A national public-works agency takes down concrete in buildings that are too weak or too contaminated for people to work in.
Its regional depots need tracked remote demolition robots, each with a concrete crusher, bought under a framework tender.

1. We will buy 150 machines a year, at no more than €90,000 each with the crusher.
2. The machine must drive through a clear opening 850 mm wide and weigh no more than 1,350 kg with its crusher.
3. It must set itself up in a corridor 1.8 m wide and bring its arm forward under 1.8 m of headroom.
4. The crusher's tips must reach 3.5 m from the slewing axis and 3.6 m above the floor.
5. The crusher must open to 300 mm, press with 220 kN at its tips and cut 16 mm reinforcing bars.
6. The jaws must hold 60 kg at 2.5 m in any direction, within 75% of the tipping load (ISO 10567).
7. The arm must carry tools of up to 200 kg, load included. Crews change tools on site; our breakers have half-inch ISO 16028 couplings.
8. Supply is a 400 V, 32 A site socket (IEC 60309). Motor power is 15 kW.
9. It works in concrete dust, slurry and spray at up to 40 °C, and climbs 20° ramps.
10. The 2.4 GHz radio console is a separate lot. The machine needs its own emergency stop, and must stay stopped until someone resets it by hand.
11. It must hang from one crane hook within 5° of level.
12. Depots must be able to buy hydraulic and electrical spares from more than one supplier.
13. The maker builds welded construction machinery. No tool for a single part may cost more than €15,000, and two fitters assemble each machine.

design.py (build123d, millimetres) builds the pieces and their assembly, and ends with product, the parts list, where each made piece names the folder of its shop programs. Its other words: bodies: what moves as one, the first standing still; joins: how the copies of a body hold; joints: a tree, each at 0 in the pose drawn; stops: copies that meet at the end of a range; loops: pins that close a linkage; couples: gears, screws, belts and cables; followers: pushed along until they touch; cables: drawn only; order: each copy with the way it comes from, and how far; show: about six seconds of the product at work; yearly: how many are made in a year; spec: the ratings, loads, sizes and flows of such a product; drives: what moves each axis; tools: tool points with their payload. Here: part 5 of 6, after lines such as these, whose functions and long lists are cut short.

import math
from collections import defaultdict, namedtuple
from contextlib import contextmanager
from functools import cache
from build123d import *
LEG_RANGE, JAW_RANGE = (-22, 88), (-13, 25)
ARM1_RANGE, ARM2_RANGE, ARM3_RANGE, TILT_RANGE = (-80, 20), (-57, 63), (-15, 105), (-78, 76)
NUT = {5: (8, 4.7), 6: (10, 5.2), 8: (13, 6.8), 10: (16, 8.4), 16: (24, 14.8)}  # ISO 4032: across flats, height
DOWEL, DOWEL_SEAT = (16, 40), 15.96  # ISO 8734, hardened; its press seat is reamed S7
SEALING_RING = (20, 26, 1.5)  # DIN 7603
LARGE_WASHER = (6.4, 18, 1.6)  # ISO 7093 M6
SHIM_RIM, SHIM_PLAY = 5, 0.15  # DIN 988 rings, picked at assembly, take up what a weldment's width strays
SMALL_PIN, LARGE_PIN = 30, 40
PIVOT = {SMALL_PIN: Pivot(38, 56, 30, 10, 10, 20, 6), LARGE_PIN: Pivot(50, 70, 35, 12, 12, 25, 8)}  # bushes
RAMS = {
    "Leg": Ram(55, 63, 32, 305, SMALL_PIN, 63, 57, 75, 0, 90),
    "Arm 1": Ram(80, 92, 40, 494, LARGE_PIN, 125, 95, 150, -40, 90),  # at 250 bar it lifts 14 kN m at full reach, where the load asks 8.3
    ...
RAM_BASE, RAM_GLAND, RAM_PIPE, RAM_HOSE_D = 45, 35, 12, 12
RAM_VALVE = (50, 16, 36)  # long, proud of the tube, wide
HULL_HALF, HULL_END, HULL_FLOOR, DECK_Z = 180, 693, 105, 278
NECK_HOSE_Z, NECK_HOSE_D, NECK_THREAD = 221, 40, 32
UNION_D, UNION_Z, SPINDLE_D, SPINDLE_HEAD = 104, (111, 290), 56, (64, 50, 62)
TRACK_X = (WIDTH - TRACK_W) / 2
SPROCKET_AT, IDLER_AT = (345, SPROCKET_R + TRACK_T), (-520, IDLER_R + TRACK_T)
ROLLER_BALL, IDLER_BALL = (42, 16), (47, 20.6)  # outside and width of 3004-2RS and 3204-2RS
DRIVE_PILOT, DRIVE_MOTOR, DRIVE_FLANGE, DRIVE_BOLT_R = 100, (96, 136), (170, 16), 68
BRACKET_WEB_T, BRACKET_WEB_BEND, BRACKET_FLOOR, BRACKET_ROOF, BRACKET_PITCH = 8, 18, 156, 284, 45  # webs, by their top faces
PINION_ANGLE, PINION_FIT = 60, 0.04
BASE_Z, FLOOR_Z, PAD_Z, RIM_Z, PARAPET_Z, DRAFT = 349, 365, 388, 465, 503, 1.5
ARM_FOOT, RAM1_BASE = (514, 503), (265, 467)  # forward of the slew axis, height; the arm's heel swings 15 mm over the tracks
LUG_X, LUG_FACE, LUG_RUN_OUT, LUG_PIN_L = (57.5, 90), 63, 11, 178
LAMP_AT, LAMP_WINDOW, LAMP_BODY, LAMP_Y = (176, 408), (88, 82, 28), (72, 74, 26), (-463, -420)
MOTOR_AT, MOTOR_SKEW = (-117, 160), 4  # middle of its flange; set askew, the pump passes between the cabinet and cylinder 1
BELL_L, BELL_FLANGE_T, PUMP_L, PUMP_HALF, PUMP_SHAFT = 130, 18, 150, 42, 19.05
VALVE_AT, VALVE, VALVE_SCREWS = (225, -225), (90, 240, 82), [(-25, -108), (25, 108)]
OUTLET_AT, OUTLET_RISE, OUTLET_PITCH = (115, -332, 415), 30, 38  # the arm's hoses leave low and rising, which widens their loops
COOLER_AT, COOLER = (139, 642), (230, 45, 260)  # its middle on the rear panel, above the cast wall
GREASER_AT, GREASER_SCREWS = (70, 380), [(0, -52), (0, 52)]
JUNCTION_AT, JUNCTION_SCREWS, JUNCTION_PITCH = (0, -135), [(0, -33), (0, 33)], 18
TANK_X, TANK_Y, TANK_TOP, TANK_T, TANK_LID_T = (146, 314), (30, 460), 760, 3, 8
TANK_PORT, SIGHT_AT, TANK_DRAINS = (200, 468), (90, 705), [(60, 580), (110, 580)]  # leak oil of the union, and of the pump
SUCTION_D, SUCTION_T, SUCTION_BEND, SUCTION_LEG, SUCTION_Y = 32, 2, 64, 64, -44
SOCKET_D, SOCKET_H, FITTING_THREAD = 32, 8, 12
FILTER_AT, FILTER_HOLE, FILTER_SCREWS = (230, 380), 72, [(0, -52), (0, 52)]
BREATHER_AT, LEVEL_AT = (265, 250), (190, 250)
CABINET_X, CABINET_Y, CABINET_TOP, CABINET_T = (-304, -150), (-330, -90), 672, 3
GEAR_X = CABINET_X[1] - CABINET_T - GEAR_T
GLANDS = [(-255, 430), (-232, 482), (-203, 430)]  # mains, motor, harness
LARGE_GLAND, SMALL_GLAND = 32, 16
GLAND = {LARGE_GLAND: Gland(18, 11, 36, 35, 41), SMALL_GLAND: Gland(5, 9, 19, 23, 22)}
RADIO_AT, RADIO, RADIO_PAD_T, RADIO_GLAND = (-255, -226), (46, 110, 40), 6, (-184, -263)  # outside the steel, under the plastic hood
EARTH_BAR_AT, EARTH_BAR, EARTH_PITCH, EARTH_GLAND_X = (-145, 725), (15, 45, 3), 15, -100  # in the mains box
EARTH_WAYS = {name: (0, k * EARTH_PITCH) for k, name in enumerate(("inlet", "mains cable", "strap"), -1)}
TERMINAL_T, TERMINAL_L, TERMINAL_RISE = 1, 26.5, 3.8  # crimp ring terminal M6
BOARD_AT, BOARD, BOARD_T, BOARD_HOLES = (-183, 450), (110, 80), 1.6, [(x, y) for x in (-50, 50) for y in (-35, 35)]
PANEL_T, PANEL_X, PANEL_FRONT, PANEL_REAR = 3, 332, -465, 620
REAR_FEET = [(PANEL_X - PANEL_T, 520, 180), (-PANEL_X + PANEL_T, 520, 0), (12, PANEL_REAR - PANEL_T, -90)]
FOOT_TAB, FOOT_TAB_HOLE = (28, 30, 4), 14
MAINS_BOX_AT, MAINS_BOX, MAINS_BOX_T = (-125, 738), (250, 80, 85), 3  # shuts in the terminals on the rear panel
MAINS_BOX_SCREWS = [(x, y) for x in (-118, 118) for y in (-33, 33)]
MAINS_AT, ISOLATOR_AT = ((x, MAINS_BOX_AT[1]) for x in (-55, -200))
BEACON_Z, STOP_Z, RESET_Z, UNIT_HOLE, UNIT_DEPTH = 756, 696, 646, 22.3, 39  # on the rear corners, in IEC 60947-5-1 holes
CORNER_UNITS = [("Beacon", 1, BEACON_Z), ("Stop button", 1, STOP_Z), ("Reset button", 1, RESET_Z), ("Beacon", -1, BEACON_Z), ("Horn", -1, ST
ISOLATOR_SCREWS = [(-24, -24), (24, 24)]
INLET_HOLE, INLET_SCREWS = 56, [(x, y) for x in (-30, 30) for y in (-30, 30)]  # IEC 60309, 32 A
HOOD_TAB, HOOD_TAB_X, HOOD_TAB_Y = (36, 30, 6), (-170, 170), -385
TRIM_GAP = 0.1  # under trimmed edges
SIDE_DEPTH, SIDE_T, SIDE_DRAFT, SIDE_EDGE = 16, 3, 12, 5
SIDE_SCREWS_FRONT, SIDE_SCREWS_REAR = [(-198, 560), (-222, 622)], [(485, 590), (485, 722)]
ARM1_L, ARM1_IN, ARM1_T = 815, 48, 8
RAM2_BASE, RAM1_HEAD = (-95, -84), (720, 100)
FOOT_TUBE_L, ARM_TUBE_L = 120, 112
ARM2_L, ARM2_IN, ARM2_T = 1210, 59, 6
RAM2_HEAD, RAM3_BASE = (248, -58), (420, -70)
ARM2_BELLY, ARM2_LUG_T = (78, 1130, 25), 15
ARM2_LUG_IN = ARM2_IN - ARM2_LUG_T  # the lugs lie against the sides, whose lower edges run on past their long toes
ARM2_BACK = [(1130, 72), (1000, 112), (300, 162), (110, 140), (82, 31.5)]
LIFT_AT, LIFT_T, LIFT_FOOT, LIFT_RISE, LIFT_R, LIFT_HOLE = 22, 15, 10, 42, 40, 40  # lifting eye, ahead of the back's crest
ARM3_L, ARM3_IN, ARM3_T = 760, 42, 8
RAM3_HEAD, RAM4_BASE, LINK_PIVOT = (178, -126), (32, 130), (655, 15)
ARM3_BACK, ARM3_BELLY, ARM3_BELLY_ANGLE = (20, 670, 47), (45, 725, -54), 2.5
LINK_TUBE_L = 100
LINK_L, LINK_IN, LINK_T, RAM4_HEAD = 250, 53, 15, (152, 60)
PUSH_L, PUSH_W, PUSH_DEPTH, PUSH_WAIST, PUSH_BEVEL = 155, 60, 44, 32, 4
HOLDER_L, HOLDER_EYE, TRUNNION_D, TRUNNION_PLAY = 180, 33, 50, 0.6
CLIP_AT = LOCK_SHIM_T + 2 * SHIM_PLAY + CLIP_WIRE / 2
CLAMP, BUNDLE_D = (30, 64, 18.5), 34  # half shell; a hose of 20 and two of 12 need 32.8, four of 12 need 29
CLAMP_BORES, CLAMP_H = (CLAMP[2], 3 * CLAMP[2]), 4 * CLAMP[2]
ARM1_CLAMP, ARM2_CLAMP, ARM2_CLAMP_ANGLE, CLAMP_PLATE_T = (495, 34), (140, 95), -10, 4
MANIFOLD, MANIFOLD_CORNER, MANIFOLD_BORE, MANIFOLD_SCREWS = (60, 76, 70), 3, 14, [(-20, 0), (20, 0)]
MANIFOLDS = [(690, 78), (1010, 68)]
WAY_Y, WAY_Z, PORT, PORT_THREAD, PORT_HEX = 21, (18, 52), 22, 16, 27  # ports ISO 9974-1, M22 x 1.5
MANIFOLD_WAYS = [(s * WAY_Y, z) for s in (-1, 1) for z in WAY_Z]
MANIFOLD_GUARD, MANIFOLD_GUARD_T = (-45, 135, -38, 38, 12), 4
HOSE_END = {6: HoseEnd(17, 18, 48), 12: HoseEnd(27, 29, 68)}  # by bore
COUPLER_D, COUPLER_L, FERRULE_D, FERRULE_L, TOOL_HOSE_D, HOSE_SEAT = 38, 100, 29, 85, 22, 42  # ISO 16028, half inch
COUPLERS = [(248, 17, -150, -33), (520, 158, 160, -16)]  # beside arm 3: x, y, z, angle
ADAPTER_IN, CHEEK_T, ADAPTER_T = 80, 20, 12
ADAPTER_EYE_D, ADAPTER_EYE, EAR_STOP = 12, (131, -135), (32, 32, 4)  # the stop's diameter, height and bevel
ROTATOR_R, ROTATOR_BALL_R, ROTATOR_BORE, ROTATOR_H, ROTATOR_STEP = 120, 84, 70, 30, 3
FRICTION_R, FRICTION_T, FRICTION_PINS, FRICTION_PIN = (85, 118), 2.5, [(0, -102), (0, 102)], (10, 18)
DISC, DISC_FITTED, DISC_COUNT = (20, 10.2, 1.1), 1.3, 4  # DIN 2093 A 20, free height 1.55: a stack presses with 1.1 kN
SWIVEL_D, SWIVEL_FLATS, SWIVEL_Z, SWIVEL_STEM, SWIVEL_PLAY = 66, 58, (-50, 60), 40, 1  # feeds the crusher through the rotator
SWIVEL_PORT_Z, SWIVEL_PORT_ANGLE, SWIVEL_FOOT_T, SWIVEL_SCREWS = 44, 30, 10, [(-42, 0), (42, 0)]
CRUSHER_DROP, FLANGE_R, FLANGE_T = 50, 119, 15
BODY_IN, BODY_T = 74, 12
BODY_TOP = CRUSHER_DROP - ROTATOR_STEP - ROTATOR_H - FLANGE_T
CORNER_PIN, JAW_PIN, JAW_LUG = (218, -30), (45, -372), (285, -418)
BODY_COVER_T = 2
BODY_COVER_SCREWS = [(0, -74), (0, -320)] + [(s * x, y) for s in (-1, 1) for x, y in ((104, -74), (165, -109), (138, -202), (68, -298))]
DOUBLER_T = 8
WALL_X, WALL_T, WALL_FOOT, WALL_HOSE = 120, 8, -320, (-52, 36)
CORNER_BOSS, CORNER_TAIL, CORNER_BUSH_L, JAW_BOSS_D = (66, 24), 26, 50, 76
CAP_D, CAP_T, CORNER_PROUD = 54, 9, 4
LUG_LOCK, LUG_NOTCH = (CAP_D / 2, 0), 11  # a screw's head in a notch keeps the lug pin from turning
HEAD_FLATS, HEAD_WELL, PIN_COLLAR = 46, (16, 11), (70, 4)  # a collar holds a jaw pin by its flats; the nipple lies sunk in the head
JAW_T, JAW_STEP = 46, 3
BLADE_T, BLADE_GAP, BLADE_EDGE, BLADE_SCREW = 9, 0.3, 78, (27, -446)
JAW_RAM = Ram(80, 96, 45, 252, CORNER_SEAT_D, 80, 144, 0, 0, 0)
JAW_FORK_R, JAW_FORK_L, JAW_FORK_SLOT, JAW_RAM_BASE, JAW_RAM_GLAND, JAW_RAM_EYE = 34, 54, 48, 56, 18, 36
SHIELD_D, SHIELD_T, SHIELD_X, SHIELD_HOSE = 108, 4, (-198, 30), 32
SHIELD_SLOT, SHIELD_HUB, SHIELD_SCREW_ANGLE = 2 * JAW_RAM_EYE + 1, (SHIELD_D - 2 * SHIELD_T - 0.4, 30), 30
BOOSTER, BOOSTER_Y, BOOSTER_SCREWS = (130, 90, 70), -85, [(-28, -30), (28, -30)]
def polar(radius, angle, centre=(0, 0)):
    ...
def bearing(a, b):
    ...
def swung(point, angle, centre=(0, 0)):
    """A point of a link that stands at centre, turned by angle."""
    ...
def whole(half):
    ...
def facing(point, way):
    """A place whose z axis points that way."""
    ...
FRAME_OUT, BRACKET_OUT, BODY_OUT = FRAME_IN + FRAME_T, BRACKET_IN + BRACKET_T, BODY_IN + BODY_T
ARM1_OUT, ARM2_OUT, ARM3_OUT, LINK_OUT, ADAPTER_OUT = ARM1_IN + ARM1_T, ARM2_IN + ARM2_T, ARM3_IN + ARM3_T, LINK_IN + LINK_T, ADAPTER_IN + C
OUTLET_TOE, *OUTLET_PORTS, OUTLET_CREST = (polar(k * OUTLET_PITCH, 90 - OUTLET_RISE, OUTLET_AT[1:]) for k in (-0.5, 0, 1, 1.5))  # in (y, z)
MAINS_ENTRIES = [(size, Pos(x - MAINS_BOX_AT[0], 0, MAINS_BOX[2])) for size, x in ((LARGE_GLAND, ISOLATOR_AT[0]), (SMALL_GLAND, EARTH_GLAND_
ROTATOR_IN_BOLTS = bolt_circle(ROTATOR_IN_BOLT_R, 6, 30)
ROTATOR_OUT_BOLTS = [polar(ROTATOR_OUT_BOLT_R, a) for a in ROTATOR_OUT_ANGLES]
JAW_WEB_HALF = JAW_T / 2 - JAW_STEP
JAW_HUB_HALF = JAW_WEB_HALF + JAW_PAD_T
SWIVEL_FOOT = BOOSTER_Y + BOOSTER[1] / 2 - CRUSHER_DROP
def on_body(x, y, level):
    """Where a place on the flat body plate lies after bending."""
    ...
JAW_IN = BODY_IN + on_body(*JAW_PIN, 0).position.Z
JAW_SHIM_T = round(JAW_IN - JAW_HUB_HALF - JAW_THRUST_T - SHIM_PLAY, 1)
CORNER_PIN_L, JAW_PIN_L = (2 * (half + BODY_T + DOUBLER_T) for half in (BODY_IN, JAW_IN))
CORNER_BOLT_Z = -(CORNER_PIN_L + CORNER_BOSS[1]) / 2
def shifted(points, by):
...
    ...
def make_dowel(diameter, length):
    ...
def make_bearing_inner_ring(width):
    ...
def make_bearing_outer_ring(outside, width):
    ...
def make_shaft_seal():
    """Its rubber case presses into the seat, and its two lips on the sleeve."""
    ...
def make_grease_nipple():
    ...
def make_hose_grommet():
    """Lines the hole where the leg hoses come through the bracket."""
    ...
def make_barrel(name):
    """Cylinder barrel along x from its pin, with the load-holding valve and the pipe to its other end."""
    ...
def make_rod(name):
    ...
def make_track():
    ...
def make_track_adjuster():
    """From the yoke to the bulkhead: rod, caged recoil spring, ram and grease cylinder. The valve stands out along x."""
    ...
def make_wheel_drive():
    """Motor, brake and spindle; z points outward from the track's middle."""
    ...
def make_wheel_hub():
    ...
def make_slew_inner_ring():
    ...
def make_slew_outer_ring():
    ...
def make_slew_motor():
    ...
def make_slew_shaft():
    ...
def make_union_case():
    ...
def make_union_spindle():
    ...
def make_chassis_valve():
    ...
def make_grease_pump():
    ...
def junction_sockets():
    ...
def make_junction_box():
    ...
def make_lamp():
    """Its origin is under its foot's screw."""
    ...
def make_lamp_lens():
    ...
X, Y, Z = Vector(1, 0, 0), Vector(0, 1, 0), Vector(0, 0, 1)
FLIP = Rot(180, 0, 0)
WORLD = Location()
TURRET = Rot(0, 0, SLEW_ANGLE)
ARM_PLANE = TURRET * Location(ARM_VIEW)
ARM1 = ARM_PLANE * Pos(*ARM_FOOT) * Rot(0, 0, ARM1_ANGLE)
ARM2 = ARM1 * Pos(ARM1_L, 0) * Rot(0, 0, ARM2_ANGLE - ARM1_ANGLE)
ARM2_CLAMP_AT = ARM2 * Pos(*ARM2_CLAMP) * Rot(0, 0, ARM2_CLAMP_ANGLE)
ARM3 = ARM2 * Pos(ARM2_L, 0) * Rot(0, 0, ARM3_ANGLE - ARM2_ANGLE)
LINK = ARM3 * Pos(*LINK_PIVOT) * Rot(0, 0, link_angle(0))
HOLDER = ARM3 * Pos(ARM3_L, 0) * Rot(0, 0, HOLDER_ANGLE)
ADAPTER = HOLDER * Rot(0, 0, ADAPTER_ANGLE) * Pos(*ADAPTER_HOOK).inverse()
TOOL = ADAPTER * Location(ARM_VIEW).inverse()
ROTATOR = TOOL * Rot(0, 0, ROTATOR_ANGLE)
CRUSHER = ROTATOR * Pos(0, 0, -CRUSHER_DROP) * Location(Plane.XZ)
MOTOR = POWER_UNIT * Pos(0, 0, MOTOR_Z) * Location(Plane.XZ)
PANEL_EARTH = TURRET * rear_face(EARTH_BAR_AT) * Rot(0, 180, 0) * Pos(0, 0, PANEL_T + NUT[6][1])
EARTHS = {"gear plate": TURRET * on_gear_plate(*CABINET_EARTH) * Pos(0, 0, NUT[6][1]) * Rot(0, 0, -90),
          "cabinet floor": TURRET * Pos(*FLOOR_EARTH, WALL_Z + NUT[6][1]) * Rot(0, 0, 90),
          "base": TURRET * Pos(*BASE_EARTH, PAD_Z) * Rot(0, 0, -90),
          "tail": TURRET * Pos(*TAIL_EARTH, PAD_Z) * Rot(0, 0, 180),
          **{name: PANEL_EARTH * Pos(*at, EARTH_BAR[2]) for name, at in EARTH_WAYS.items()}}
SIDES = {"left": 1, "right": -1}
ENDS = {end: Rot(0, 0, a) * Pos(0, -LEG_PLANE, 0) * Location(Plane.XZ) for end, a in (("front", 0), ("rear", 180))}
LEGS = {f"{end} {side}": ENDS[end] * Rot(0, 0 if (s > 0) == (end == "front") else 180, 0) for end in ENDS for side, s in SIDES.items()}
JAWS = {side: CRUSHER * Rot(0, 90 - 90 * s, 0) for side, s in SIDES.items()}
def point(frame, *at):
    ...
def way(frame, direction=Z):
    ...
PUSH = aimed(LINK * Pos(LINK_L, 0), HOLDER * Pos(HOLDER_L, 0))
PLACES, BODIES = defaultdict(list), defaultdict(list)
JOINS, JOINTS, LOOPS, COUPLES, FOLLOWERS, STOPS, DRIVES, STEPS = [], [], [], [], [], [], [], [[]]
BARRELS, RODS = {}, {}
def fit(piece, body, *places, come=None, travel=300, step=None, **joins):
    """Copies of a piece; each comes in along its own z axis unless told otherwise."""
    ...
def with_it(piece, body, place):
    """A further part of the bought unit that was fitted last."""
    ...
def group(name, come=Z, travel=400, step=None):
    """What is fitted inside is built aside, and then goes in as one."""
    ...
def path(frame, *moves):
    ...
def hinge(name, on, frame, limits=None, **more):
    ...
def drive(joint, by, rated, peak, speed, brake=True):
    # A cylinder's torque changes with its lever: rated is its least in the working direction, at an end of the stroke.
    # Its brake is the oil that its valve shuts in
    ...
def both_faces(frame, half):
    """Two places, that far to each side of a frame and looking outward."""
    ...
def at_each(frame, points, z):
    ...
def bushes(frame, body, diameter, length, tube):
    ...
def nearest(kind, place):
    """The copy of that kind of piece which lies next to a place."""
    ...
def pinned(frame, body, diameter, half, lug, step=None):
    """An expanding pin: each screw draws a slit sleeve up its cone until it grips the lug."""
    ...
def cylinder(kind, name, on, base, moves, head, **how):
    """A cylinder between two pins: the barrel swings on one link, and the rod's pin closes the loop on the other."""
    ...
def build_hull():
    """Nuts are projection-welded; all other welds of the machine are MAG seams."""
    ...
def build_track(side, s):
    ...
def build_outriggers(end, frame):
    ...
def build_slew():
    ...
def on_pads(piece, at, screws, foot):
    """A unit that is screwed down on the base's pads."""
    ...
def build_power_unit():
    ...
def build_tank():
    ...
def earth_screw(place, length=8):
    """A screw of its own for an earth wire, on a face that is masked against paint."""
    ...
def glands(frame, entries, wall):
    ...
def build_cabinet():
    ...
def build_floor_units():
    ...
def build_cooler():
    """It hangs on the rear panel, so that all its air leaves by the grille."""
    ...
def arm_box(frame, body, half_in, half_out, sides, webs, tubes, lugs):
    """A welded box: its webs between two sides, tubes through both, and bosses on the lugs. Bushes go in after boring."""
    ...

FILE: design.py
def build_arm():
    web = lambda span, angle=0: Pos(0, span[2]) * Rot(0, 0, angle) * Rot(-90, 0, 0)
    large, small, lugs, forward = PIVOT[LARGE_PIN].boss, PIVOT[SMALL_PIN].boss, ARM2_LUG_IN + ARM2_LUG_T, way(ARM_PLANE, X)
    ram = cylinder("Arm 1", "cylinder 1", "turret", ARM_PLANE * Pos(*RAM1_BASE), "arm 1", ARM1 * Pos(*RAM1_HEAD), come=Z, travel=600)
    pinned(ARM_PLANE * Pos(*RAM1_BASE), "turret", LARGE_PIN, LUG_PIN_L // 2, "Turret base", step=path(TURRET, (190, 0, 0), (0, 0, 600)))
    on_pads("Main valve", VALVE_AT, VALVE_SCREWS, 10)
    build_cabinet()
    build_power_unit()
    build_tank()
    with group("arm 1", forward, 700):
        front, throat, back = arm_box(ARM1, "arm 1", ARM1_IN, ARM1_OUT, ("Arm 1 left", "Arm 1 right"),
                                      [("Arm 1 front", web(ARM1_FRONT)), ("Arm 1 throat", WORLD), ("Arm 1 back", WORLD)],
                                      [(Rot(0, 0, 200), LARGE_PIN, FOOT_TUBE_L), (Pos(ARM1_L, 0), LARGE_PIN, ARM_TUBE_L)],
                                      [(RAM2_BASE, LARGE_PIN), (RAM1_HEAD, LARGE_PIN)])
        foot, top = nearest("Tube", ARM1), nearest("Tube", ARM2)
        JOINS.extend([*pair, "weld"] for pair in ((foot, front), (throat, front), (top, throat), (top, back), (foot, back)))
    pinned(ARM1, "turret", LARGE_PIN, LUG_PIN_L // 2, "Turret base")
    pinned(ARM1 * Pos(*RAM1_HEAD), "arm 1", LARGE_PIN, ARM1_OUT + large, "Boss")
    hinge("arm 1", "turret", ARM1, ARM1_RANGE)
    drive("arm 1", ram, 14000, 18000, 25)

    with group("arm 2", Z, 500):
        belly, back = arm_box(ARM2, "arm 2", ARM2_IN, ARM2_OUT, ("Arm 2 left", "Arm 2 right"),
                              [("Arm 2 belly", web(ARM2_BELLY)), ("Arm 2 back", WORLD)], [], [((0, 0), LARGE_PIN), ((ARM2_L, 0), LARGE_PIN)])
        eye = ARM2 * Pos(*ARM2_BACK[2]) * Rot(0, 0, bearing(ARM2_BACK[2], ARM2_BACK[1])) * Pos(LIFT_AT, 0) * Rot(0, 90, 0)
        left, right = (nearest(f"Arm 2 {side}", eye) for side in SIDES)
        fit("Lifting eye", "arm 2", eye, come=way(eye, Y), weld=[back, left, right])
        for z, side in ((ARM2_LUG_IN, right), (-lugs, left)):
            fit("Arm 2 lug", "arm 2", ARM2 * Pos(0, 0, z), come=-way(ARM2, Y), weld=[belly, side])
    pinned(ARM2, "arm 2", LARGE_PIN, ARM2_OUT + large, "Boss")
    ram = cylinder("Arm 2", "cylinder 2", "arm 1", ARM1 * Pos(*RAM2_BASE), "arm 2", ARM2 * Pos(*RAM2_HEAD), come=forward, travel=900)
    pinned(ARM1 * Pos(*RAM2_BASE), "arm 1", LARGE_PIN, ARM1_OUT + large, "Boss")
    pinned(ARM2 * Pos(*RAM2_HEAD), "arm 2", LARGE_PIN, lugs, "Arm 2 lug")
    hinge("arm 2", "arm 1", ARM2, ARM2_RANGE)
    drive("arm 2", ram, 8400, 19000, 25)

    with group("arm 3", forward, 500):
        arm_box(ARM3, "arm 3", ARM3_IN, ARM3_OUT, ("Arm 3 side", "Arm 3 side"),
                [("Arm 3 belly", web(ARM3_BELLY, ARM3_BELLY_ANGLE)), ("Arm 3 back", web(ARM3_BACK))],
                [(Rot(0, 0, 120), LARGE_PIN, ARM_TUBE_L), (Pos(*LINK_PIVOT) * Rot(0, 0, 30), SMALL_PIN, LINK_TUBE_L),
                 (Pos(ARM3_L, 0), SMALL_PIN, LINK_TUBE_L)],
                [(RAM3_HEAD, LARGE_PIN), (RAM4_BASE, SMALL_PIN)])
    pinned(ARM3, "arm 2", LARGE_PIN, ARM2_OUT + large, "Boss")
    ram = cylinder("Arm 3", "cylinder 3", "arm 2", ARM2 * Pos(*RAM3_BASE), "arm 3", ARM3 * Pos(*RAM3_HEAD),
                   step=path(ARM2, (0, -130, 0), (0, 0, 900)))
    pinned(ARM2 * Pos(*RAM3_BASE), "arm 2", LARGE_PIN, lugs, "Arm 2 lug")
    pinned(ARM3 * Pos(*RAM3_HEAD), "arm 3", LARGE_PIN, ARM3_OUT + large, "Boss")
    hinge("arm 3", "arm 2", ARM3, ARM3_RANGE)
    drive("arm 3", ram, 6700, 16000, 32)

    ram = cylinder("Tilt", "cylinder 4", "arm 3", ARM3 * Pos(*RAM4_BASE), "side links", LINK * Pos(*RAM4_HEAD), come=way(ARM3, Y))
    pinned(ARM3 * Pos(*RAM4_BASE), "arm 3", SMALL_PIN, ARM3_OUT + small, "Boss")
    fit("Side link", "side links", LINK * Pos(0, 0, LINK_IN))
    fit("Side link", "side links", LINK * Pos(0, 0, -LINK_OUT), come=-way(LINK))
    pinned(LINK, "side links", SMALL_PIN, LINK_OUT, "Side link")
    pinned(LINK * Pos(*RAM4_HEAD), "side links", SMALL_PIN, LINK_OUT, "Side link")
    with group("push link", forward):
        link = fit("Push link", "push link", PUSH * Pos(0, 0, -PUSH_W / 2))
        eyes = [PUSH * Pos(x, 0) * Rot(0, 0, 115) for x in (0, PUSH_L)]
        for eye, tube in zip(eyes, fit(f"Tube 30x{LINK_TUBE_L}", "push link", *eyes, weld=link)):
            bushes(eye, "push link", SMALL_PIN, LINK_TUBE_L, [tube])
    pinned(PUSH, "side links", SMALL_PIN, LINK_OUT, "Side link")
    with group("holder", way(HOLDER, (0.5, -1, 0)).normalized()):
        tube = fit("Holder tube", "tool tilt", HOLDER * Pos(HOLDER_L / 2, 0, -LINK_IN))
        for face in both_faces(HOLDER, LINK_IN):
            cheek = fit("Holder cheek", "tool tilt", face, weld=tube)
            fit("Trunnion", "tool tilt", *at_each(face, [(0, 0), (HOLDER_L, 0)], LINK_T), weld=cheek)
            fit("Lock boss", "tool tilt", face * Pos(HOLDER_L / 2, 0, LINK_T), weld=cheek)
    for x in (0, HOLDER_L):
        pinned(HOLDER * Pos(x, 0), "tool tilt", SMALL_PIN, ADAPTER_OUT, "Trunnion")
    hinge("tool tilt", "arm 3", HOLDER, TILT_RANGE)
    hinge("side links", "arm 3", LINK)
    hinge("push link", "side links", PUSH)
    LOOPS.append({"between": ["push link", "tool tilt"], "at": point(HOLDER, HOLDER_L, 0), "axis": list(way(HOLDER))})
    drive("tool tilt", ram, 2250, 7500, 50)


def left_flank(frame, at, half):
    """A place on the left side plate of an arm, z outward."""
    return frame * Pos(*at, -half) * FLIP


def build_manifold(s, at, ways):
    """Ways gives, for a way's side and height, the hose bores toward the arm's root and tip; ports without a hose are plugged."""
    place = ARM2 * Pos(*at, ARM2_OUT) if s > 0 else left_flank(ARM2, at, ARM2_OUT)
    with group(f"manifold {len(PLACES['Manifold']) + 1}", way(place)):
        fit("Manifold", "arm 2", place)
        for y, z in MANIFOLD_WAYS:
            for end, bore in zip((-1, 1), ways.get((s * y, z), (0, 0))):
                fit(f"Hose end DN{bore}" if bore else f"Plug M{PORT}", "arm 2", place * manifold_port(end, y, z), travel=60)
    fit("Manifold guard", "arm 2", place * Pos(0, 0, MANIFOLD[2]))
    fit("Cap screw M6x80", "arm 2", *at_each(place, MANIFOLD_SCREWS, MANIFOLD[2] + MANIFOLD_GUARD_T))


def build_hose_guides():
    for frame, body, at, half in ((ARM1, "arm 1", ARM1_CLAMP, ARM1_OUT), (ARM2_CLAMP_AT, "arm 2", (0, 0), ARM2_OUT)):
        foot = frame * Pos(*at, -half) * Location(Plane((0, 0, 0), x_dir=-Y, z_dir=X))
        for place in (foot * Pos(0, height) * Rot(0, 0, turn) for height in CLAMP_BORES for turn in (0, 180)):
            fit("Hose clamp", body, place, come=-way(frame))
        fit("Clamp plate" if body == "arm 1" else "Clamp guard", body, left_flank(frame, at, half + CLAMP_H))
        fit("Sunk screw M6x90", body, *at_each(left_flank(frame, at, half), clamp_screws(), CLAMP_H + CLAMP_PLATE_T))
    tool = {(WAY_Y, WAY_Z[1]): (12, 12)}
    build_manifold(-1, MANIFOLDS[0], dict.fromkeys(MANIFOLD_WAYS, (6, 6)))
    build_manifold(-1, MANIFOLDS[1], tool | {(-WAY_Y, z): (6, 6) for z in WAY_Z})
    build_manifold(1, MANIFOLDS[1], tool | {(-WAY_Y, WAY_Z[0]): (6, 0)})


def headed_pin(piece, body, place, length):
    """It goes in from the crusher's front, and is capped behind."""
    fit(piece, body, place)
    fit("Grease nipple", body, place * Pos(0, 0, length / 2 + CAP_T - HEAD_WELL[1]), travel=60)
    tail = place * FLIP * Pos(0, 0, length / 2)
    fit("Pin cap", body, tail)
    fit("Sunk screw M10x30", body, tail * Pos(0, 0, CAP_T))


def build_crusher_body():
    plates = []
    walls = []
    for side, frame in reversed(JAWS.items()):
        with group(f"crusher plate {len(plates) + 1}", way(frame)):
            plates += fit("Body front" if side == "left" else "Body rear", "rotator", frame * Pos(0, 0, BODY_IN), weld=walls)
            doubler = fit("Jaw doubler", "rotator", frame * Pos(0, 0, JAW_IN + BODY_T), weld=plates[-1:])
            corners = fit("Corner doubler", "rotator", frame * Pos(0, 0, BODY_OUT), frame * Pos(0, 0, BODY_OUT + DOUBLER_T) * Rot(0, 180, 0),
                          come=way(frame), weld=plates[-1:])
            if side == "left":
                fit("Pin collar", "rotator", *at_each(frame, whole([JAW_PIN]), JAW_PIN_L / 2), weld=doubler)
            else:
                for place, corner in zip(at_each(frame, whole([CORNER_PIN]), CORNER_PIN_L / 2), corners):
                    fit("Corner boss", "rotator", place * Rot(0, 0, 90), weld=[corner])
        walls = walls or fit("Body wall", "rotator", *(f * Pos(WALL_X, 0) * Rot(0, 90, 0) for f in JAWS.values()), come=way(CRUSHER), weld=plates)
    fit("Body flange", "rotator", ROTATOR * Pos(0, 0, BODY_TOP - CRUSHER_DROP), weld=plates)


def build_jaw(side, frame):
    body, pivot, lug = f"{side} jaw", frame * Pos(*JAW_PIN), frame * Pos(*JAW_LUG)
    with group(body, way(frame, (1, -0.3, 0)).normalized()):
        jaw = fit("Jaw", body, frame)
        ribs, _ = (fit(piece, body, frame * Pos(0, 0, JAW_WEB_HALF), weld=jaw)
                   + fit(piece, body, frame * Pos(0, 0, -JAW_T / 2), come=-way(frame), weld=jaw) for piece in ("Jaw rib", "Jaw tip"))
        boss = fit("Jaw boss", body, pivot * Pos(0, 0, JAW_WEB_HALF), weld=jaw)
        backing = fit("Jaw pad", body, frame * Pos(0, 0, -JAW_HUB_HALF), come=-way(frame), weld=jaw)
        for place, hub in zip(both_faces(pivot, JAW_HUB_HALF), (boss, backing)):
            fit("Jaw bush", body, place, press=jaw + hub)
        fit("Lug bush", body, lug, press=jaw + ribs)
        fit("Blade", body, frame * Pos(0, 0, -BLADE_GAP))
        fit("Sunk screw M6x30", body, frame * Pos(*BLADE_SCREW, -JAW_HUB_HALF) * FLIP)
    front = lambda at: CRUSHER * Pos(SIDES[side] * at[0], at[1])
    # The shims set the jaw's end play and, by how they are shared between its sides, the gap of the blades.
    fit("Jaw shims", "rotator", *both_faces(pivot, JAW_IN - JAW_SHIM_T), come=way(frame, -Y))
    headed_pin("Jaw pin" if side == "left" else "Right jaw pin", "rotator", front(JAW_PIN), JAW_PIN_L)
    with group(f"{body} cylinder", way(frame, (1, 0.3, 0)).normalized()):
        ram = cylinder("Jaw", body, body, front(JAW_LUG), "rotator", front(CORNER_PIN))
        eye = RODS[body] * Rot(90 - 90 * SIDES[side], 0, 0)
        fit("Corner bush", f"{body} rod", *both_faces(eye, JAW_RAM.head_w / 2), travel=80, press=ram[1:])
        fit("Grease nipple", f"{body} rod", eye * facing((JAW_RAM_EYE, 0, 0), X), travel=30)
        fit("Rod shield", f"{body} rod", eye, come=way(eye, -X), travel=500)
        fit("Button screw M6x12", f"{body} rod", *(eye * p for p in shield_screws(SHIELD_D)))
    headed_pin("Lug pin", f"{body} barrel", BARRELS[body], JAW_RAM.base_w)
    fit("Cap screw M6x10", f"{body} barrel", BARRELS[body] * Pos(*LUG_LOCK, JAW_RAM.base_w / 2))
    corner = front(CORNER_PIN) * Rot(0, 0, 90)
    fit("Corner pin", "rotator", corner)
    for piece, place in zip(("Bolt M8x80", "Lock nut M8"), both_faces(corner * facing((0, 0, CORNER_BOLT_Z), X), CORNER_BOSS[0] / 2)):
        fit(piece, "rotator", place, travel=100)
    hinge(body, "rotator", pivot, JAW_RANGE)
    drive(body, ram, 67000, 78000, 10)


def build_crusher():
    hooked = {"turn": {"at": point(HOLDER), "axis": list(way(HOLDER)), "angle": -28}, "from": list(way(ADAPTER, polar(1, 180 - 28))), "travel": 120}
    with group("crusher", step=hooked):
        build_crusher_body()
        booster = CRUSHER * Pos(0, BOOSTER_Y, -BODY_IN)
        fit("Booster", "rotator", booster, step=path(CRUSHER, (0, -60, 25), (0, 0, 300)))
        fit("Bolt M8x25", "rotator", *(p * FLIP for p in at_each(booster, BOOSTER_SCREWS, -BODY_T)))
        fit("Swivel stem", "rotator", ROTATOR)
        with_it("Swivel case", "tool tilt", TOOL)
        fit("Cap screw M8x25", "rotator", *at_each(ROTATOR, SWIVEL_SCREWS, SWIVEL_FOOT + SWIVEL_FOOT_T))
        ring = fit("Rotator outer ring", "rotator", ROTATOR * Pos(0, 0, -ROTATOR_STEP))
        with_it("Rotator inner ring", "tool tilt", TOOL)
        fit("Cap screw M10x35", "rotator", *(p * FLIP for p in at_each(ROTATOR, ROTATOR_OUT_BOLTS, BODY_TOP - CRUSHER_DROP)), travel=500)
        fit("Rating plate", "rotator", CRUSHER * Pos(0, 0, BODY_OUT), glue=[nearest("Body front", CRUSHER)])
        fit("Body cover", "rotator", CRUSHER * Pos(0, 0, BODY_OUT))
        fit("Button screw M6x12", "rotator", *(CRUSHER * Pos(0, 0, BODY_IN) * on_body(*p, BODY_T + BODY_COVER_T) for p in BODY_COVER_SCREWS))
        for side, frame in JAWS.items():
            build_jaw(side, frame)
        friction = fit("Friction ring", "tool tilt", TOOL * Pos(0, 0, -ROTATOR_STEP))
        for k in range(DISC_COUNT):
            seats = at_each(TOOL, FRICTION_PINS, FRICTION_T - ROTATOR_STEP + (k + k % 2) * DISC_FITTED)
            fit("Disc spring", "tool tilt", *(seat * Rot(180 * (k % 2), 0, 0) for seat in seats), come=way(TOOL))
        with group("adapter", way(TOOL)):
            base = fit("Adapter plate", "tool tilt", TOOL)
            fit("Adapter cheek", "tool tilt", ADAPTER * Pos(0, 0, ADAPTER_IN), ADAPTER * Pos(0, 0, -ADAPTER_OUT), come=way(TOOL), weld=base)
            fit("Ear stop", "tool tilt", *at_each(TOOL, whole([ADAPTER_EYE]), ADAPTER_T), weld=base)
        fit("Cap screw M16x40", "tool tilt", *at_each(TOOL, ROTATOR_IN_BOLTS, ADAPTER_T))
        fit("Friction pin", "tool tilt", *at_each(TOOL, FRICTION_PINS, -FRICTION_T), press=base)
    lock = HOLDER * Pos(HOLDER_L / 2, 0) * FLIP
    pin = fit("Lock pin", "lock pin", lock * Pos(0, 0, ADAPTER_OUT))
    fit("Lock shims", "lock pin", lock * FLIP * Pos(0, 0, ADAPTER_OUT + SHIM_PLAY), travel=40)
    fit("Spring clip", "lock pin", lock * Location(Plane((0, 0, -ADAPTER_OUT - CLIP_AT), x_dir=-Y, z_dir=X)), travel=80, snap=pin)
    hinge("lock pin", "tool tilt", lock, holds_by="hand")  # free to turn in its bores, and kept in by its clip
    # The work turns the crusher against the friction ring, and the swivel lets it turn without end.
    hinge("rotator", "tool tilt", TOOL, holds_by=friction + ring)


def side_screws(s, points, x):
    return [TURRET * facing((s * x, *p), s * X) for p in points]


def panel(piece, feet, tabs, nuts):
    wall = fit(piece, "turret", TURRET)
    for x, y, angle in feet:
        foot = TURRET * Pos(x, y, PARAPET_Z) * Rot(0, 0, angle)
        fit("Panel foot", "turret", foot, come=-Z, weld=wall)
    fit("Hood tab", "turret", *(TURRET * tab * Pos(0, 0, -HOOD_TAB[2]) for tab in tabs), come=Z, weld=wall)
    fit("Nut M6", "turret", *nuts, travel=60, weld=wall)


def build_covers():
    weld_nuts = lambda s, points: [p * FLIP for p in side_screws(s, points, PANEL_X - PANEL_T)]
    for piece, s, feet, tab in zip(("Left guard", "Right guard"), SIDES.values(), (FRONT_FEET[:2], FRONT_FEET[2:]), hood_tabs()[2:]):
        with group(piece.lower(), travel=250):
            panel(piece, feet, [tab], weld_nuts(s, SIDE_SCREWS_FRONT))
    with group("rear panel", way(TURRET, Y)):
        panel("Rear panel", REAR_FEET, hood_tabs()[:2],
              weld_nuts(1, SIDE_SCREWS_REAR) + weld_nuts(-1, SIDE_SCREWS_REAR) + at_each(PANEL_EARTH, EARTH_WAYS.values(), -NUT[6][1]))
        fit("Earth bar", "turret", PANEL_EARTH)
        for name in EARTH_WAYS:
            earth_screw(EARTHS[name], 12)
        inlet, switch = (TURRET * rear_face(at) for at in (MAINS_AT, ISOLATOR_AT))
        fit("Mains inlet", "turret", inlet)
        fit("Button screw M5x16", "turret", *at_each(inlet, INLET_SCREWS, 4))
        fit("Lock nut M5", "turret", *at_each(inlet * FLIP, INLET_SCREWS, PANEL_T))
        for piece, s, z in CORNER_UNITS:
            fit(piece, "turret", TURRET * corner_face(s, z))
            fit("Stop nut", "turret", TURRET * corner_face(s, z) * FLIP * Pos(0, 0, PANEL_T))
        fit("Isolator", "turret", switch * Pos(0, 0, -PANEL_T), come=-way(switch))
        fit("Isolator handle", "turret", switch)
        fit("Cap screw M4x20", "turret", *at_each(switch, ISOLATOR_SCREWS, 6))
        box = TURRET * rear_face(MAINS_BOX_AT)
        inside = box * Rot(0, 180, 0) * Pos(0, 0, PANEL_T)
        with group("mains box", way(inside)):
            fit("Mains box", "turret", inside)
            glands(inside, MAINS_ENTRIES, MAINS_BOX_T)
        fit("Button screw M5x10", "turret", *at_each(box, MAINS_BOX_SCREWS, 0))
        build_cooler()
    fit("Cap screw M8x25", "turret", *at_each(TURRET, PADS[-1][2], PARAPET_Z + FOOT_TAB[2]), travel=400)
    earth_screw(EARTHS["tail"], 12)
    fit("Cable anchor", "turret", TURRET * cable_anchor())
    for piece, s in (("Left cover", 1), ("Right cover", -1)):
        fit(piece, "turret", TURRET * Location(Plane((s * (PANEL_X + TRIM_GAP), 0, 0), x_dir=s * Y, z_dir=s * X)))
        screws = side_screws(s, SIDE_SCREWS_FRONT + SIDE_SCREWS_REAR, PANEL_X + TRIM_GAP + SIDE_T)
        fit("Large washer", "turret", *screws)
        fit("Button screw M6x16", "turret", *(p * Pos(0, 0, LARGE_WASHER[2]) for p in screws))
    fit("Hood", "turret", TURRET * Pos(0, 0, TRIM_GAP), step=path(TURRET, (0, 0, 200), (0, 1200, 0)))
    fit("Large washer", "turret", *(TURRET * p for p in hood_screws()), travel=20)
    fit("Bolt M6x12", "turret", *(TURRET * p * Pos(0, 0, LARGE_WASHER[2]) for p in hood_screws()), travel=20)


build_hull()
for side_name, side_sign in SIDES.items():
    build_track(side_name, side_sign)
for end_name, end_frame in ENDS.items():
    build_outriggers(end_name, end_frame)
build_slew()
build_floor_units()
build_arm()
build_covers()
build_hose_guides()
build_crusher()


# ======== Hoses and cables
CABLES = []
HOSE, WRAP, SHEATH, LIVE, EARTH = "black rubber", "#3a3429 rubber", "dark grey rubber", "brown rubber", "green rubber"


def line(diameter, finish, *stretches):
    """Each stretch is a body, a frame and points in it. A point's fourth entry is its heading; others follow their neighbours."""
    stations = [(body, Vector(point(frame, *p[:3])), way(frame, p[3]) if p[3:] else None) for body, frame, *points in stretches for p in points]
    through = []
    for k, (body, at, heading) in enumerate(stations):
        heading = heading or (at - stations[k - 1][1]).normalized() + (stations[k + 1][1] - at).normalized()
        through.append([body, list(at), list(heading.normalized())])
    CABLES.append({"d": diameter, "finish": finish, "through": through})


def in_turret(*points):
    return ("turret", TURRET, *points)


def on_motor(*points):
    return ("turret", MOTOR, *points)

def to_valve(kind, name, s, sense=1):
    """The last stretch of a hose: into one of the two ports in the end of a cylinder's holding valve."""
    ram = RAMS[kind]
    return (f"{name} barrel", BARRELS[name] * Rot(ram.valve_side, 0, 0),
            (ram.valve_at - sense * RAM_VALVE[0] / 2, ram.tube / 2 + 8, 13 * s, sense * X))


def lay_chassis_hoses():
    for side, s in SIDES.items():
        line(16, HOSE, ("chassis", WORLD, (22 * s, -47, 130, -Y), (22 * s, -165, 130, -Y)))
        for x, z in ((125, 125), (150, 150)):
            line(14, HOSE, ("chassis", WORLD, (45 * s, -204, z, s * X), (x * s, -110, z, Y), (x * s, 297, SPROCKET_AT[1], Y)))
        # Leak oil of the wheel drive
        line(12, HOSE, ("chassis", WORLD, (s * (TRACK_X - FRAME_OUT - DRIVE_MOTOR[1]), *SPROCKET_AT, -s * X), (30 * s, 250, 150, -Y),
                        (22 * s, 47, 130, -Y)))
        for end, e, y in (("front", -1, -316), ("rear", 1, -260)):
            name, inward = f"{end} {side}", s * e
            for k in (-1, 1):
                z = NECK_HOSE_Z + 6 * k
                line(8, HOSE, ("chassis", WORLD, (45 * s, y, 160 + 6 * k, s * X), (82 * s, y + 50 * e, 175 + 6 * k), (70 * s, 240 * e - 220, z),
                               (6 * s, (HULL_END - 18) * e, z, e * Y)),
                     ("chassis", LEGS[name], (6, z, inward * BRACKET_OUT, -inward * Z), (6, BRACKET_ROOF - BRACKET_WEB_T, 6 * k * inward, Y),
                      (88, 326, 13 * k * inward)),
                     to_valve("Leg", name, k * inward))
    # Load signal of the chassis valve, and its bus
    line(10, HOSE, ("chassis", WORLD, (0, -UNION_D / 2, 130, -Y), (0, -165, 130, -Y)))
    line(7, SHEATH, ("chassis", WORLD, (0, -UNION_D / 2, 160, -Y), (0, -165, 160, -Y)))


def lay_turret_hoses():
    top, stud = PAD_Z + VALVE[2], TANK_X[0] - SOCKET_H - SEALING_RING[2] - 14
    pump_port = lambda up, along, heading: on_motor((PUMP_HALF, up, BELL_L + along, heading))
    # Tank, pump, main valve, cooler and filter in turn; the suction hose rises into a 45 degree fitting
    line(42, HOSE, in_turret((TANK_PORT[0] - SUCTION_BEND - SUCTION_LEG, SUCTION_Y, TANK_PORT[1], -X)), pump_port(-38, 78, Y - X))
    line(20, HOSE, pump_port(2, 45, X), in_turret((90, -15, 590), (205, -140, top, -Z)))
    line(20, HOSE, in_turret((245, -140, top, Z), (190, -90, 600), (128, 20, 625, Y), (120, 250, 660), (70, 420, 740), (40, 572, 756, Y)))
    line(20, HOSE, in_turret((240, 572, 528, -Y), (272, 490, 620, Z), (262, 492, 720, Z), (230, 421, 800, -Y)))
    # Load signal from the union to the main valve's shuttle, and the higher of the two on to the pump; leak oil of union and pump
    line(10, HOSE, in_turret((32, 14, 422, X), (126, -66, 422, Vector(1, -4)), (180, -128, 422, X)))
    line(10, HOSE, in_turret((245, -180, top, Z), (175, -145, 565), (40, -48, 552)), pump_port(2, 80, -X))
    line(12, HOSE, in_turret((0, 15, 446, Z), (15, 50, 545), (stud, *TANK_DRAINS[0], X)))
    line(16, HOSE, pump_port(34, 40, X), in_turret((stud, *TANK_DRAINS[1], X)))
    # Slew motor, rotary union, cylinder 1
    for k in (-1, 1):
        line(12, HOSE, in_turret((205 + 10 * k, -180, top, Z), (150, -135, 528 + 6 * k), (40, -28, 522 + 10 * k),
                                 (37, 64, 522 + 10 * k, Vector(polar(1, PINION_ANGLE)))))
        line(16, HOSE, in_turret((180, -150, 422 + 10 * k, -X), (108, -78, 422 + 10 * k, Vector(-1, 4)), (32, -8, 422 + 10 * k, -X)))
        line(RAM_HOSE_D, HOSE, in_turret((225 + 8 * k, -250, top, Z), (180, -240, 565 + 8 * k, -X), (132 - 7 * k, -222, 515, -Z),
                                         (85, -201, 471 + 5 * k)), to_valve("Arm 1", "cylinder 1", k))


def hose_mouth(manifold, end, s, y, level, bore, sense=1):
    """Where a hose leaves its ferrule on one of the manifolds of arm 2."""
    x0, y0 = MANIFOLDS[manifold]
    return (x0 + end * (MANIFOLD[0] / 2 + HOSE_END[bore].length), y0 + y * WAY_Y, s * (ARM2_OUT + WAY_Z[level]), sense * X)


def lay_arm_hoses():
    half = CLAMP[0] / 2
    inner_1, outer_1 = ([(ARM1_CLAMP[0] + x, ARM1_CLAMP[1], -ARM1_OUT - z, X) for x in (-half, half)] for z in CLAMP_BORES)
    inner_2, outer_2 = (("arm 2", ARM2_CLAMP_AT, *((x, 0, -ARM2_OUT - z, X) for x in (-half, half))) for z in CLAMP_BORES)
    far_fork, near_fork = (825, -30, -118, Vector(1, 2.5)), (835, -50, -88, Y)
    lower, upper = ((OUTLET_AT[0], *port, Vector(0, *polar(1, 180 - OUTLET_RISE))) for port in OUTLET_PORTS)
    # Wrapped bundles, which fork out to the manifolds: cylinder 4 and the tool's feed; cylinders 2 and 3
    line(BUNDLE_D, WRAP, in_turret(lower, (116, -508, 571)),
         ("arm 1", ARM1, (163, -98, -114), (367, 9, -114), *outer_1, (755, 100, -122), (900, 35, -126)), outer_2,
         ("arm 2", ARM2, (275, -60, -120), (355, -180, -65), (485, -225, 0), (620, -228, 0), (750, -170, -75), far_fork))
    line(BUNDLE_D, WRAP, in_turret(upper, (77, -520, 657)),
         ("arm 1", ARM1, (238, -146, -78), (420, 18, -78), *inner_1, (700, 50, -98), (870, 22, -100)), inner_2,
         ("arm 2", ARM2, (310, 25, -95), (415, -130, -90), (545, -190, -60), (710, -180, -70), near_fork))
    line(20, HOSE, ("arm 2", ARM2, far_fork, hose_mouth(1, -1, -1, 1, 1, 12)))
    for level, k in enumerate((-1, 1)):
        z = 88 + 11 * k
        line(RAM_HOSE_D, HOSE, ("arm 2", ARM2, far_fork, hose_mouth(1, -1, -1, -1, level, 6)))
        for y in (-1, 1):
            line(RAM_HOSE_D, HOSE, ("arm 2", ARM2, near_fork, hose_mouth(0, 1, -1, y, level, 6, -1)))
        line(RAM_HOSE_D, HOSE,
             ("arm 2", ARM2, hose_mouth(0, -1, -1, 1, level, 6, -1), (480, 125 + 25 * k, -z), (330, 100 + 20 * k, -z), (160, 40, -z - 6),
              (30, 5, -z - 18)),
             ("arm 1", ARM1, (635, -125, -z + 10)), to_valve("Arm 2", "cylinder 2", -k, -1))
        line(RAM_HOSE_D, HOSE, ("arm 2", ARM2, hose_mouth(0, -1, -1, -1, level, 6, -1), (545 - 8 * k, -15, -z + 4, -Y)),
             to_valve("Arm 3", "cylinder 3", -k))
        line(RAM_HOSE_D, HOSE, ("arm 2", ARM2, hose_mouth(1, 1, -1, -1, level, 6), (1190, 65, -z - 22)),
             ("arm 3", ARM3, (30, 75 + 8 * k, -92), (200, 122 + 12 * k, -78)),
             to_valve("Tilt", "cylinder 4", k))
    # Down the right side: the tool's return, and the grease for a breaker, whose way is plugged while the crusher is on
    returns = [(20, hose_mouth(1, -1, 1, 1, 1, 12, -1), [(-122, -245, 450), (-45, -170, 440, X), (80, -170, 440, X), (180, -182, 430, X)]),
               (10, hose_mouth(1, -1, 1, -1, 0, 6, -1),
                [(-112, -240, 405), (-102, 30, 398), (-35, 172, 398), (58, 236, 400), (58, 344, 425, Y)])]
    for k, (diameter, port, end) in zip((1, -1), returns):
        line(diameter, HOSE,
             ("arm 2", ARM2, port, (815, -30 - 10 * k, 105), (700, -115 - 25 * k, 105), (480, -160 - 12 * k, 105), (245, -120 - 12 * k, 105)),
             # They bow out behind the knee, and so keep slack with both arms stretched
             ("arm 1", ARM1, *((*at, 112 - 11 * k) for at in ((790, 10), (735, 145), (600, 140))), (315, 14 + 9 * k, 85)),
             in_turret((-114, -455 + 9 * k, 590, -Z), (-114, -360, 490 + 11 * k), *end))


def lay_tool_hoses():
    mouth = COUPLER_L / 2 + FERRULE_L
    seat = mouth - HOSE_SEAT
    routes = [(-1, [(-85, 0, -122), (35, 128, -140)], [(500, -112, -140), (680, -175, -95), (810, -150, -55)]),
              (1, [(-78, 30, 130), (30, 165, 150), (210, 210, 160)], [(770, 50, 190), (800, -130, 225), (810, -200, 130), (830, -115, 52)])]
    for (s, before, after), (*at, angle) in zip(routes, COUPLERS):
        port = Vector(polar(1, 90 + s * SWIVEL_PORT_ANGLE))
        coupler = ARM3 * Pos(*at) * Rot(0, 0, angle)
        body = "right coupler" if s > 0 else "left coupler"
        fit("Coupler", body, coupler * Rot(0, 90, 0), come=s * way(ARM3))
        # A coupler has no hinge: it hangs on the two hoses that are crimped into it
        hinge(body, "arm 3", coupler * Pos(-mouth, 0) * Rot(0, 90, 0), slack=True)
        line(TOOL_HOSE_D, HOSE, ("arm 2", ARM2, hose_mouth(1, 1, s, 1, 1, 12)), ("arm 3", ARM3, *before),
             (body, coupler, (-mouth, 0, 0, X), (-seat, 0, 0, X)))
        line(TOOL_HOSE_D, HOSE, (body, coupler, (seat, 0, 0, X), (mouth, 0, 0, X)), ("arm 3", ARM3, *after),
             ("tool tilt", TOOL, (*(port * SWIVEL_D / 2 + SWIVEL_PORT_Z * Z), -port)))
    for side, s in SIDES.items():
        for k in (-1, 1):
            line(8, HOSE, ("rotator", CRUSHER, (s * BOOSTER[0] / 2, WALL_HOSE[0] + 5 * k, -12, s * X)),
                 (f"{side} jaw rod", RODS[f"{side} jaw"], (5 * k, s * SHIELD_HUB[0] / 2, 0, -s * Y)))


def lay_cables():
    (mains_x, mains_z), (motor_x, motor_z), (harness_x, harness_z) = GLANDS
    inside = CABINET_Y[1] - GLAND[LARGE_GLAND].thread
    box_back, board = PANEL_REAR - PANEL_T - MAINS_BOX[2], GEAR_X - 19
    mains_end = (ISOLATOR_AT[0], box_back + GLAND[LARGE_GLAND].thread, ISOLATOR_AT[1], -Y)
    line(18, SHEATH, in_turret(mains_end, (ISOLATOR_AT[0], 490, ISOLATOR_AT[1], -Y), (-295, 370, 660),
                               (-305, 220, 470), (mains_x, -45, mains_z, -Y), (mains_x, -105, mains_z, -Y), (-221, -269.5, 450, -Y)))
    line(18, SHEATH, in_turret((motor_x, inside, motor_z, Y), (motor_x, -50, motor_z, Y), (-230, 40, 545), (-195, 90, 695)),
         on_motor((-30, 164, -60, -Z)))
    line(16, SHEATH, in_turret((harness_x, inside, harness_z, Y), (harness_x, -55, harness_z, Y), (-125, 5, 425, X), (-50, -55, 420, -Y),
                               (-42, -113, 408, -Y)))
    # Three phases from inlet to main switch and mains cable, from breaker to contactor, soft starter and motor cable; cores of the harness
    for k in (-1, 0, 1):
        x, y, z = -211 + 12 * k, -292 + 12 * k, MAINS_AT[1] + 16 + 7 * k
        line(5, LIVE, in_turret((MAINS_AT[0], 590, z, -Y), (-110, 560, z, -X), (ISOLATOR_AT[0] + 29, 580, z, -X)))
        line(5, LIVE, in_turret((ISOLATOR_AT[0] + 4 * k, 569, ISOLATOR_AT[1] + 3, -Y), mains_end))
        line(5, LIVE, in_turret((-205, y, 510.5, Z), (-205, y, 555, Z)))
        line(5, LIVE, in_turret((x, y, 625, Z), (x, y + 25, 652, Y), (x, -162, 652, Y), (x, -140, 630, -Z)))
        line(5, LIVE, in_turret((motor_x, -140 + 12 * k, 520, -Z), (motor_x + 5 * k, inside, motor_z, Y)))
        line(3, "red rubber", in_turret((harness_x, inside, harness_z + 4 * k, -Y), (board, -131, BOARD_AT[1] + 9 * k, X - Y)))
    # The supply's feed, 24 V, radio, contactor coil, starter's control, horn and beacons
    line(4, LIVE, in_turret((-218, -276, 510.5, Z), (-218, -256, 530, Y), (-218, -225, 530, Y)))
    line(4, "red rubber", in_turret((-189, -210, 520, -Z), (board, -210, 483, -Z)))
    line(5, SHEATH, in_turret((-232, -191, 695, X), (-190, -203, 715), (-184, -239, 732, -Y), (*RADIO_GLAND, 700, -Z), (*RADIO_GLAND, 510, -Z),
                              (board, -234, 469, Y - Z)))
    line(3, "red rubber", in_turret((board, -231, 430, -Y), (-196, -258, 460, Z), (-196, -262, 520, Z), (-190, -275, 555, Z)))
    line(3, "red rubber", in_turret((board, -152, 483, Z), (board, -152, 520, Z)))
    line(3, "red rubber", in_turret((harness_x + 4, inside, harness_z - 2, -Y), (board, -131, BOARD_AT[1] - 24, X - Y)))
    # Safety relay: both channels of the stop button, the reset button, the contactor's mirror contact, and its output to the board's stop loop
    line(5, SHEATH, in_turret((harness_x - 4, inside, harness_z, -Y), (-235, -200, 470), (-235, -244, 540, Z)))
    line(4, SHEATH, in_turret((harness_x - 4, inside, harness_z + 4, -Y), (-250, -195, 476), (-258, -242, 540, Z)))
    line(3, "red rubber", in_turret((-230, -274, 555, -Z), (-240, -262, 524), (-250, -246, 540, Z)))
    line(3, "red rubber", in_turret((-200, -244, 540, -Z), (-200, -190, 480), (board, -139, 460, X + Y)))
    # Earth: from the inlet to the bar, and from there into the mains cable and by a strap to the base;
    # out of the mains and motor cables to the gear plate, and from the cabinet to the base
    terminal = lambda name, sense: ("turret", EARTHS[name], (TERMINAL_L, 0, TERMINAL_RISE, sense * X))
    line(5, EARTH, in_turret((MAINS_AT[0] - 19, 600, MAINS_AT[1] - 19, -2 * X - Z)), terminal("inlet", -1))
    line(5, EARTH, terminal("mains cable", 1),
         in_turret((EARTH_GLAND_X, 586, EARTH_BAR_AT[1], -Y), (-119, 567, 726, -X), (-180, 562, 732, -X), mains_end))
    line(5, EARTH, terminal("strap", 1),
         in_turret(*((EARTH_GLAND_X, y, MAINS_BOX_AT[1], -Y) for y in (586, 505)), (-60, 470, 730, X), (30, 470, 640, -Z), (42, 465, 440, -Z)),
         terminal("tail", -1))
    for x, z in ((mains_x + 6, mains_z), (motor_x, motor_z - 5)):
        line(5, EARTH, in_turret((x, inside, z, -Y), (-212, -200, 430)), terminal("gear plate", -1))
    line(5, EARTH, terminal("cabinet floor", 1), terminal("base", -1))
    # From the distribution box: lamp, thermistor, grease pump, slip ring, main valve, lamp; fan, filter, oil sensor, reset, stop, signals
    aft = lambda z, x=130: [(x - 25, -70, z), (x - 2, 10, z + 4), (x, 200, z + 10, Y)]
    unit = lambda s, z, sense: (*point(corner_face(s, z), 0, 0, -UNIT_DEPTH), sense * way(corner_face(s, z)))
    to_corner = lambda z: [(137, 440, z - 20, Y), (175, 485, z - 5), (235, 502, z), (256, 530, z), unit(1, z, 1)]
    leads = [[(-118, -215, 462), (-112, -345, 430), (-LAMP_AT[0], LAMP_Y[1], 425, -Y)],
             [(-85, -105, 468), (-160, -50, 485), (-178, -10, 590), (-140, 95, 705), (*swung((10, 60), MOTOR_SKEW, MOTOR_AT), 722, Y)],
             [(-45, -60, 452), (-20, 60, 455), (14, 200, 445), (GREASER_AT[0], 344, 440, Y)],
             [(0, -25, 440, Y)],
             [(180, -160, 455, X)],
             [(118, -215, 462), (145, -325, 468), (LAMP_AT[0], LAMP_Y[1], 425, -Y)],
             [*aft(489), (130, 420, 620), (COOLER_AT[0], 510, COOLER_AT[1], Y)],
             [*aft(497), (128, 370, 740), (189, FILTER_AT[1], 800, X)],
             [*aft(505), (128, 325, 740), (172, 300, 815), (195, 170, 832), (*LEVEL_AT, 801.5, -Z)],
             *([*aft(low, 137), *to_corner(z)] for low, z in ((489, RESET_Z), (497, STOP_Z), (505, BEACON_Z - 4)))]
    # The signals' lead loops on to the other beacon and the horn
    line(5, SHEATH, in_turret(unit(1, BEACON_Z + 4, -1), (215, 535, 778, -X), (0, 545, 781, -X), (-160, 520, 781, -X), (-232, 512, 768, -X),
                              (-258, 535, BEACON_Z + 6), unit(-1, BEACON_Z + 4, 1)))
    line(5, SHEATH, in_turret(unit(-1, BEACON_Z - 4, -1), (-258, 535, BEACON_Z - 6), (-258, 512, (BEACON_Z + STOP_Z) / 2, -Z),
                              (-258, 535, STOP_Z + 2), unit(-1, STOP_Z, 1)))
    for (x, y), route in zip(shifted(junction_sockets(), JUNCTION_AT), leads):
        heading = Vector(route[0][0] - x, route[0][1] - y).normalized()
        line(5, SHEATH, in_turret((x, y, PAD_Z + 40, Z), (*(Vector(x, y, PAD_Z + 62) + 22 * heading), heading), *route))


lay_chassis_hoses()
lay_turret_hoses()
lay_arm_hoses()
lay_tool_hoses()
lay_cables()


def copies(piece, shape):
    return [place * shape for place in PLACES[piece]]


if __name__ == "__main__":
    assembly = Compound(children=[
        *copies("Hull", make_hull()),  # Hull
        *copies("Stub pad", make_stub_pad()),  # Stub pad
        *copies("Stub", make_stub()),  # Stub
        *copies("Ring seat", make_ring_seat()),  # Ring seat
        *copies("Belly", make_belly()),  # Belly
        *copies("Nut M8", make_nut(8)),  # Nut M8
        *copies("Hull end", make_hull_end()),  # Hull end
        *copies("Neck", make_neck()),  # Neck
        *copies("Dowel", make_dowel(*DOWEL)),  # Dowel
        *copies("Hatch", make_hatch()),  # Hatch
        *copies("Service cover", make_service_cover()),  # Service cover
        *copies("Chassis valve", make_chassis_valve()),  # Chassis valve
        *copies("Union case", make_union_case()),  # Union case
        *copies("Union spindle", make_union_spindle()),  # Union spindle
        *copies("Bolt M8x16", make_bolt(8, 16)),  # Bolt M8x16
        *copies("Frame roof", make_frame_roof()),  # Frame roof
        *copies("Bulkhead", make_bulkhead()),  # Bulkhead
        *copies("Frame inner", make_frame_inner()),  # Frame inner
        *copies("Rail", make_rail()),  # Rail
        *copies("Drive doubler", make_drive_doubler()),  # Drive doubler
        *copies("Frame outer", make_frame_outer()),  # Frame outer
        *copies("Idler hub", make_idler_hub()),  # Idler hub
        *copies("Idler", make_idler()),  # Idler
        *copies("Idler axle", make_idler_axle()),  # Idler axle
        *copies("Idler bearing outer ring", make_bearing_outer_ring(*IDLER_BALL)),  # Idler bearing outer ring
        *copies("Idler bearing inner ring", make_bearing_inner_ring(IDLER_BALL[1])),  # Idler bearing inner ring
        *copies("Bearing outer ring", make_bearing_outer_ring(*ROLLER_BALL)),  # Bearing outer ring
        *copies("Bearing inner ring", make_bearing_inner_ring(ROLLER_BALL[1])),  # Bearing inner ring
        *copies("Seal sleeve", make_seal_sleeve()),  # Seal sleeve
        *copies("Shaft seal", make_shaft_seal()),  # Shaft seal
        *copies("Yoke", make_yoke()),  # Yoke
        *copies("Sunk screw M10x30", make_sunk_screw(10, 30)),  # Sunk screw M10x30
        *copies("Track adjuster", make_track_adjuster()),  # Track adjuster
        *copies("Nut M16", make_nut(16)),  # Nut M16
        *copies("Roller", make_roller()),  # Roller
        *copies("Roller axle", make_roller_axle()),  # Roller axle
        *copies("Bolt M10x25", make_bolt(10, 25)),  # Bolt M10x25
        *copies("Wheel drive", make_wheel_drive()),  # Wheel drive
        *copies("Wheel hub", make_wheel_hub()),  # Wheel hub
        *copies("Bolt M10x30", make_bolt(10, 30)),  # Bolt M10x30
        *copies("Bolt M10x20", make_bolt(10, 20)),  # Bolt M10x20
        *copies("Sprocket", make_sprocket()),  # Sprocket
        *copies("Cap screw M10x35", make_cap_screw(10, 35)),  # Cap screw M10x35
        *copies("Track", make_track()),  # Track
        *copies("Keeper", make_keeper()),  # Keeper
        *copies("Frame cover", make_frame_cover()),  # Frame cover
        *copies("Bolt M16x35", make_bolt(16, 35)),  # Bolt M16x35
        *copies("Bracket back", make_bracket_back()),  # Bracket back
        *copies("Bracket floor", make_bracket_floor()),  # Bracket floor
        *copies("Bracket roof", make_bracket_roof()),  # Bracket roof
        *copies("Tube 30x114", make_pivot_tube(30, 114)),  # Tube 30x114
        *copies("Bracket face", make_bracket_face()),  # Bracket face
        *copies("Bush 30", make_bush(30)),  # Bush 30
        *copies("Grease nipple", make_grease_nipple()),  # Grease nipple
        *copies("Leg barrel", make_barrel("Leg")),  # Leg barrel
        *copies("Leg rod", make_rod("Leg")),  # Leg rod
        *copies("Pin 30x88", make_pin(30, 88)),  # Pin 30x88
        *copies("Pin sleeve 30", make_pin_sleeve(30)),  # Pin sleeve 30
        *copies("Leg belly", make_leg_belly()),  # Leg belly
        *copies("Leg side A", make_leg_side_a()),  # Leg side A
        *copies("Leg side B", make_leg_side_b()),  # Leg side B
        *copies("Leg boss", make_leg_boss()),  # Leg boss
        *copies("Leg back", make_leg_back()),  # Leg back
        *copies("Leg toe", make_leg_toe()),  # Leg toe
        *copies("Toe eye", make_toe_eye()),  # Toe eye
        *copies("Foot", make_foot()),  # Foot
        *copies("Pin 30x152", make_pin(30, 152)),  # Pin 30x152
        *copies("Pin 30x90", make_pin(30, 90)),  # Pin 30x90
        *copies("Cap screw M16x40", make_cap_screw(16, 40)),  # Cap screw M16x40
        *copies("Hose grommet", make_hose_grommet()),  # Hose grommet
        *copies("Bracket cover", make_bracket_cover()),  # Bracket cover
        *copies("Button screw M6x12", make_button_screw(6, 12)),  # Button screw M6x12
        *copies("Leg guard", make_leg_guard()),  # Leg guard
        *copies("Guard stop", make_guard_stop()),  # Guard stop
        *copies("Guard stud", make_guard_stud()),  # Guard stud
        *copies("Bolt M10x45", make_bolt(10, 45)),  # Bolt M10x45
        *copies("Slew inner ring", make_slew_inner_ring()),  # Slew inner ring
        *copies("Slew outer ring", make_slew_outer_ring()),  # Slew outer ring
        *copies("Cap screw M12x45", make_cap_screw(12, 45)),  # Cap screw M12x45
        *copies("Turret base", make_turret_base()),  # Turret base
        *copies("Slew motor", make_slew_motor()),  # Slew motor
        *copies("Slew shaft", make_slew_shaft()),  # Slew shaft
        *copies("Slew pinion", make_slew_pinion()),  # Slew pinion
        *copies("Pinion washer", make_pinion_washer()),  # Pinion washer
        *copies("Union seal", make_union_seal()),  # Union seal
        *copies("Union fork", make_union_fork()),  # Union fork
        *copies("Fork sleeve", make_fork_sleeve()),  # Fork sleeve
        *copies("Cap screw M8x25", make_cap_screw(8, 25)),  # Cap screw M8x25
        *copies("Junction box", make_junction_box()),  # Junction box
        *copies("Grease pump", make_grease_pump()),  # Grease pump
        *copies("Lamp", make_lamp()),  # Lamp
        *copies("Lamp lens", make_lamp_lens()),  # Lamp lens
        *copies("Arm 1 barrel", make_barrel("Arm 1")),  # Arm 1 barrel
        *copies("Arm 1 rod", make_rod("Arm 1")),  # Arm 1 rod
        *copies("Pin 40x178", make_pin(40, 178)),  # Pin 40x178
        *copies("Pin sleeve 40", make_pin_sleeve(40)),  # Pin sleeve 40
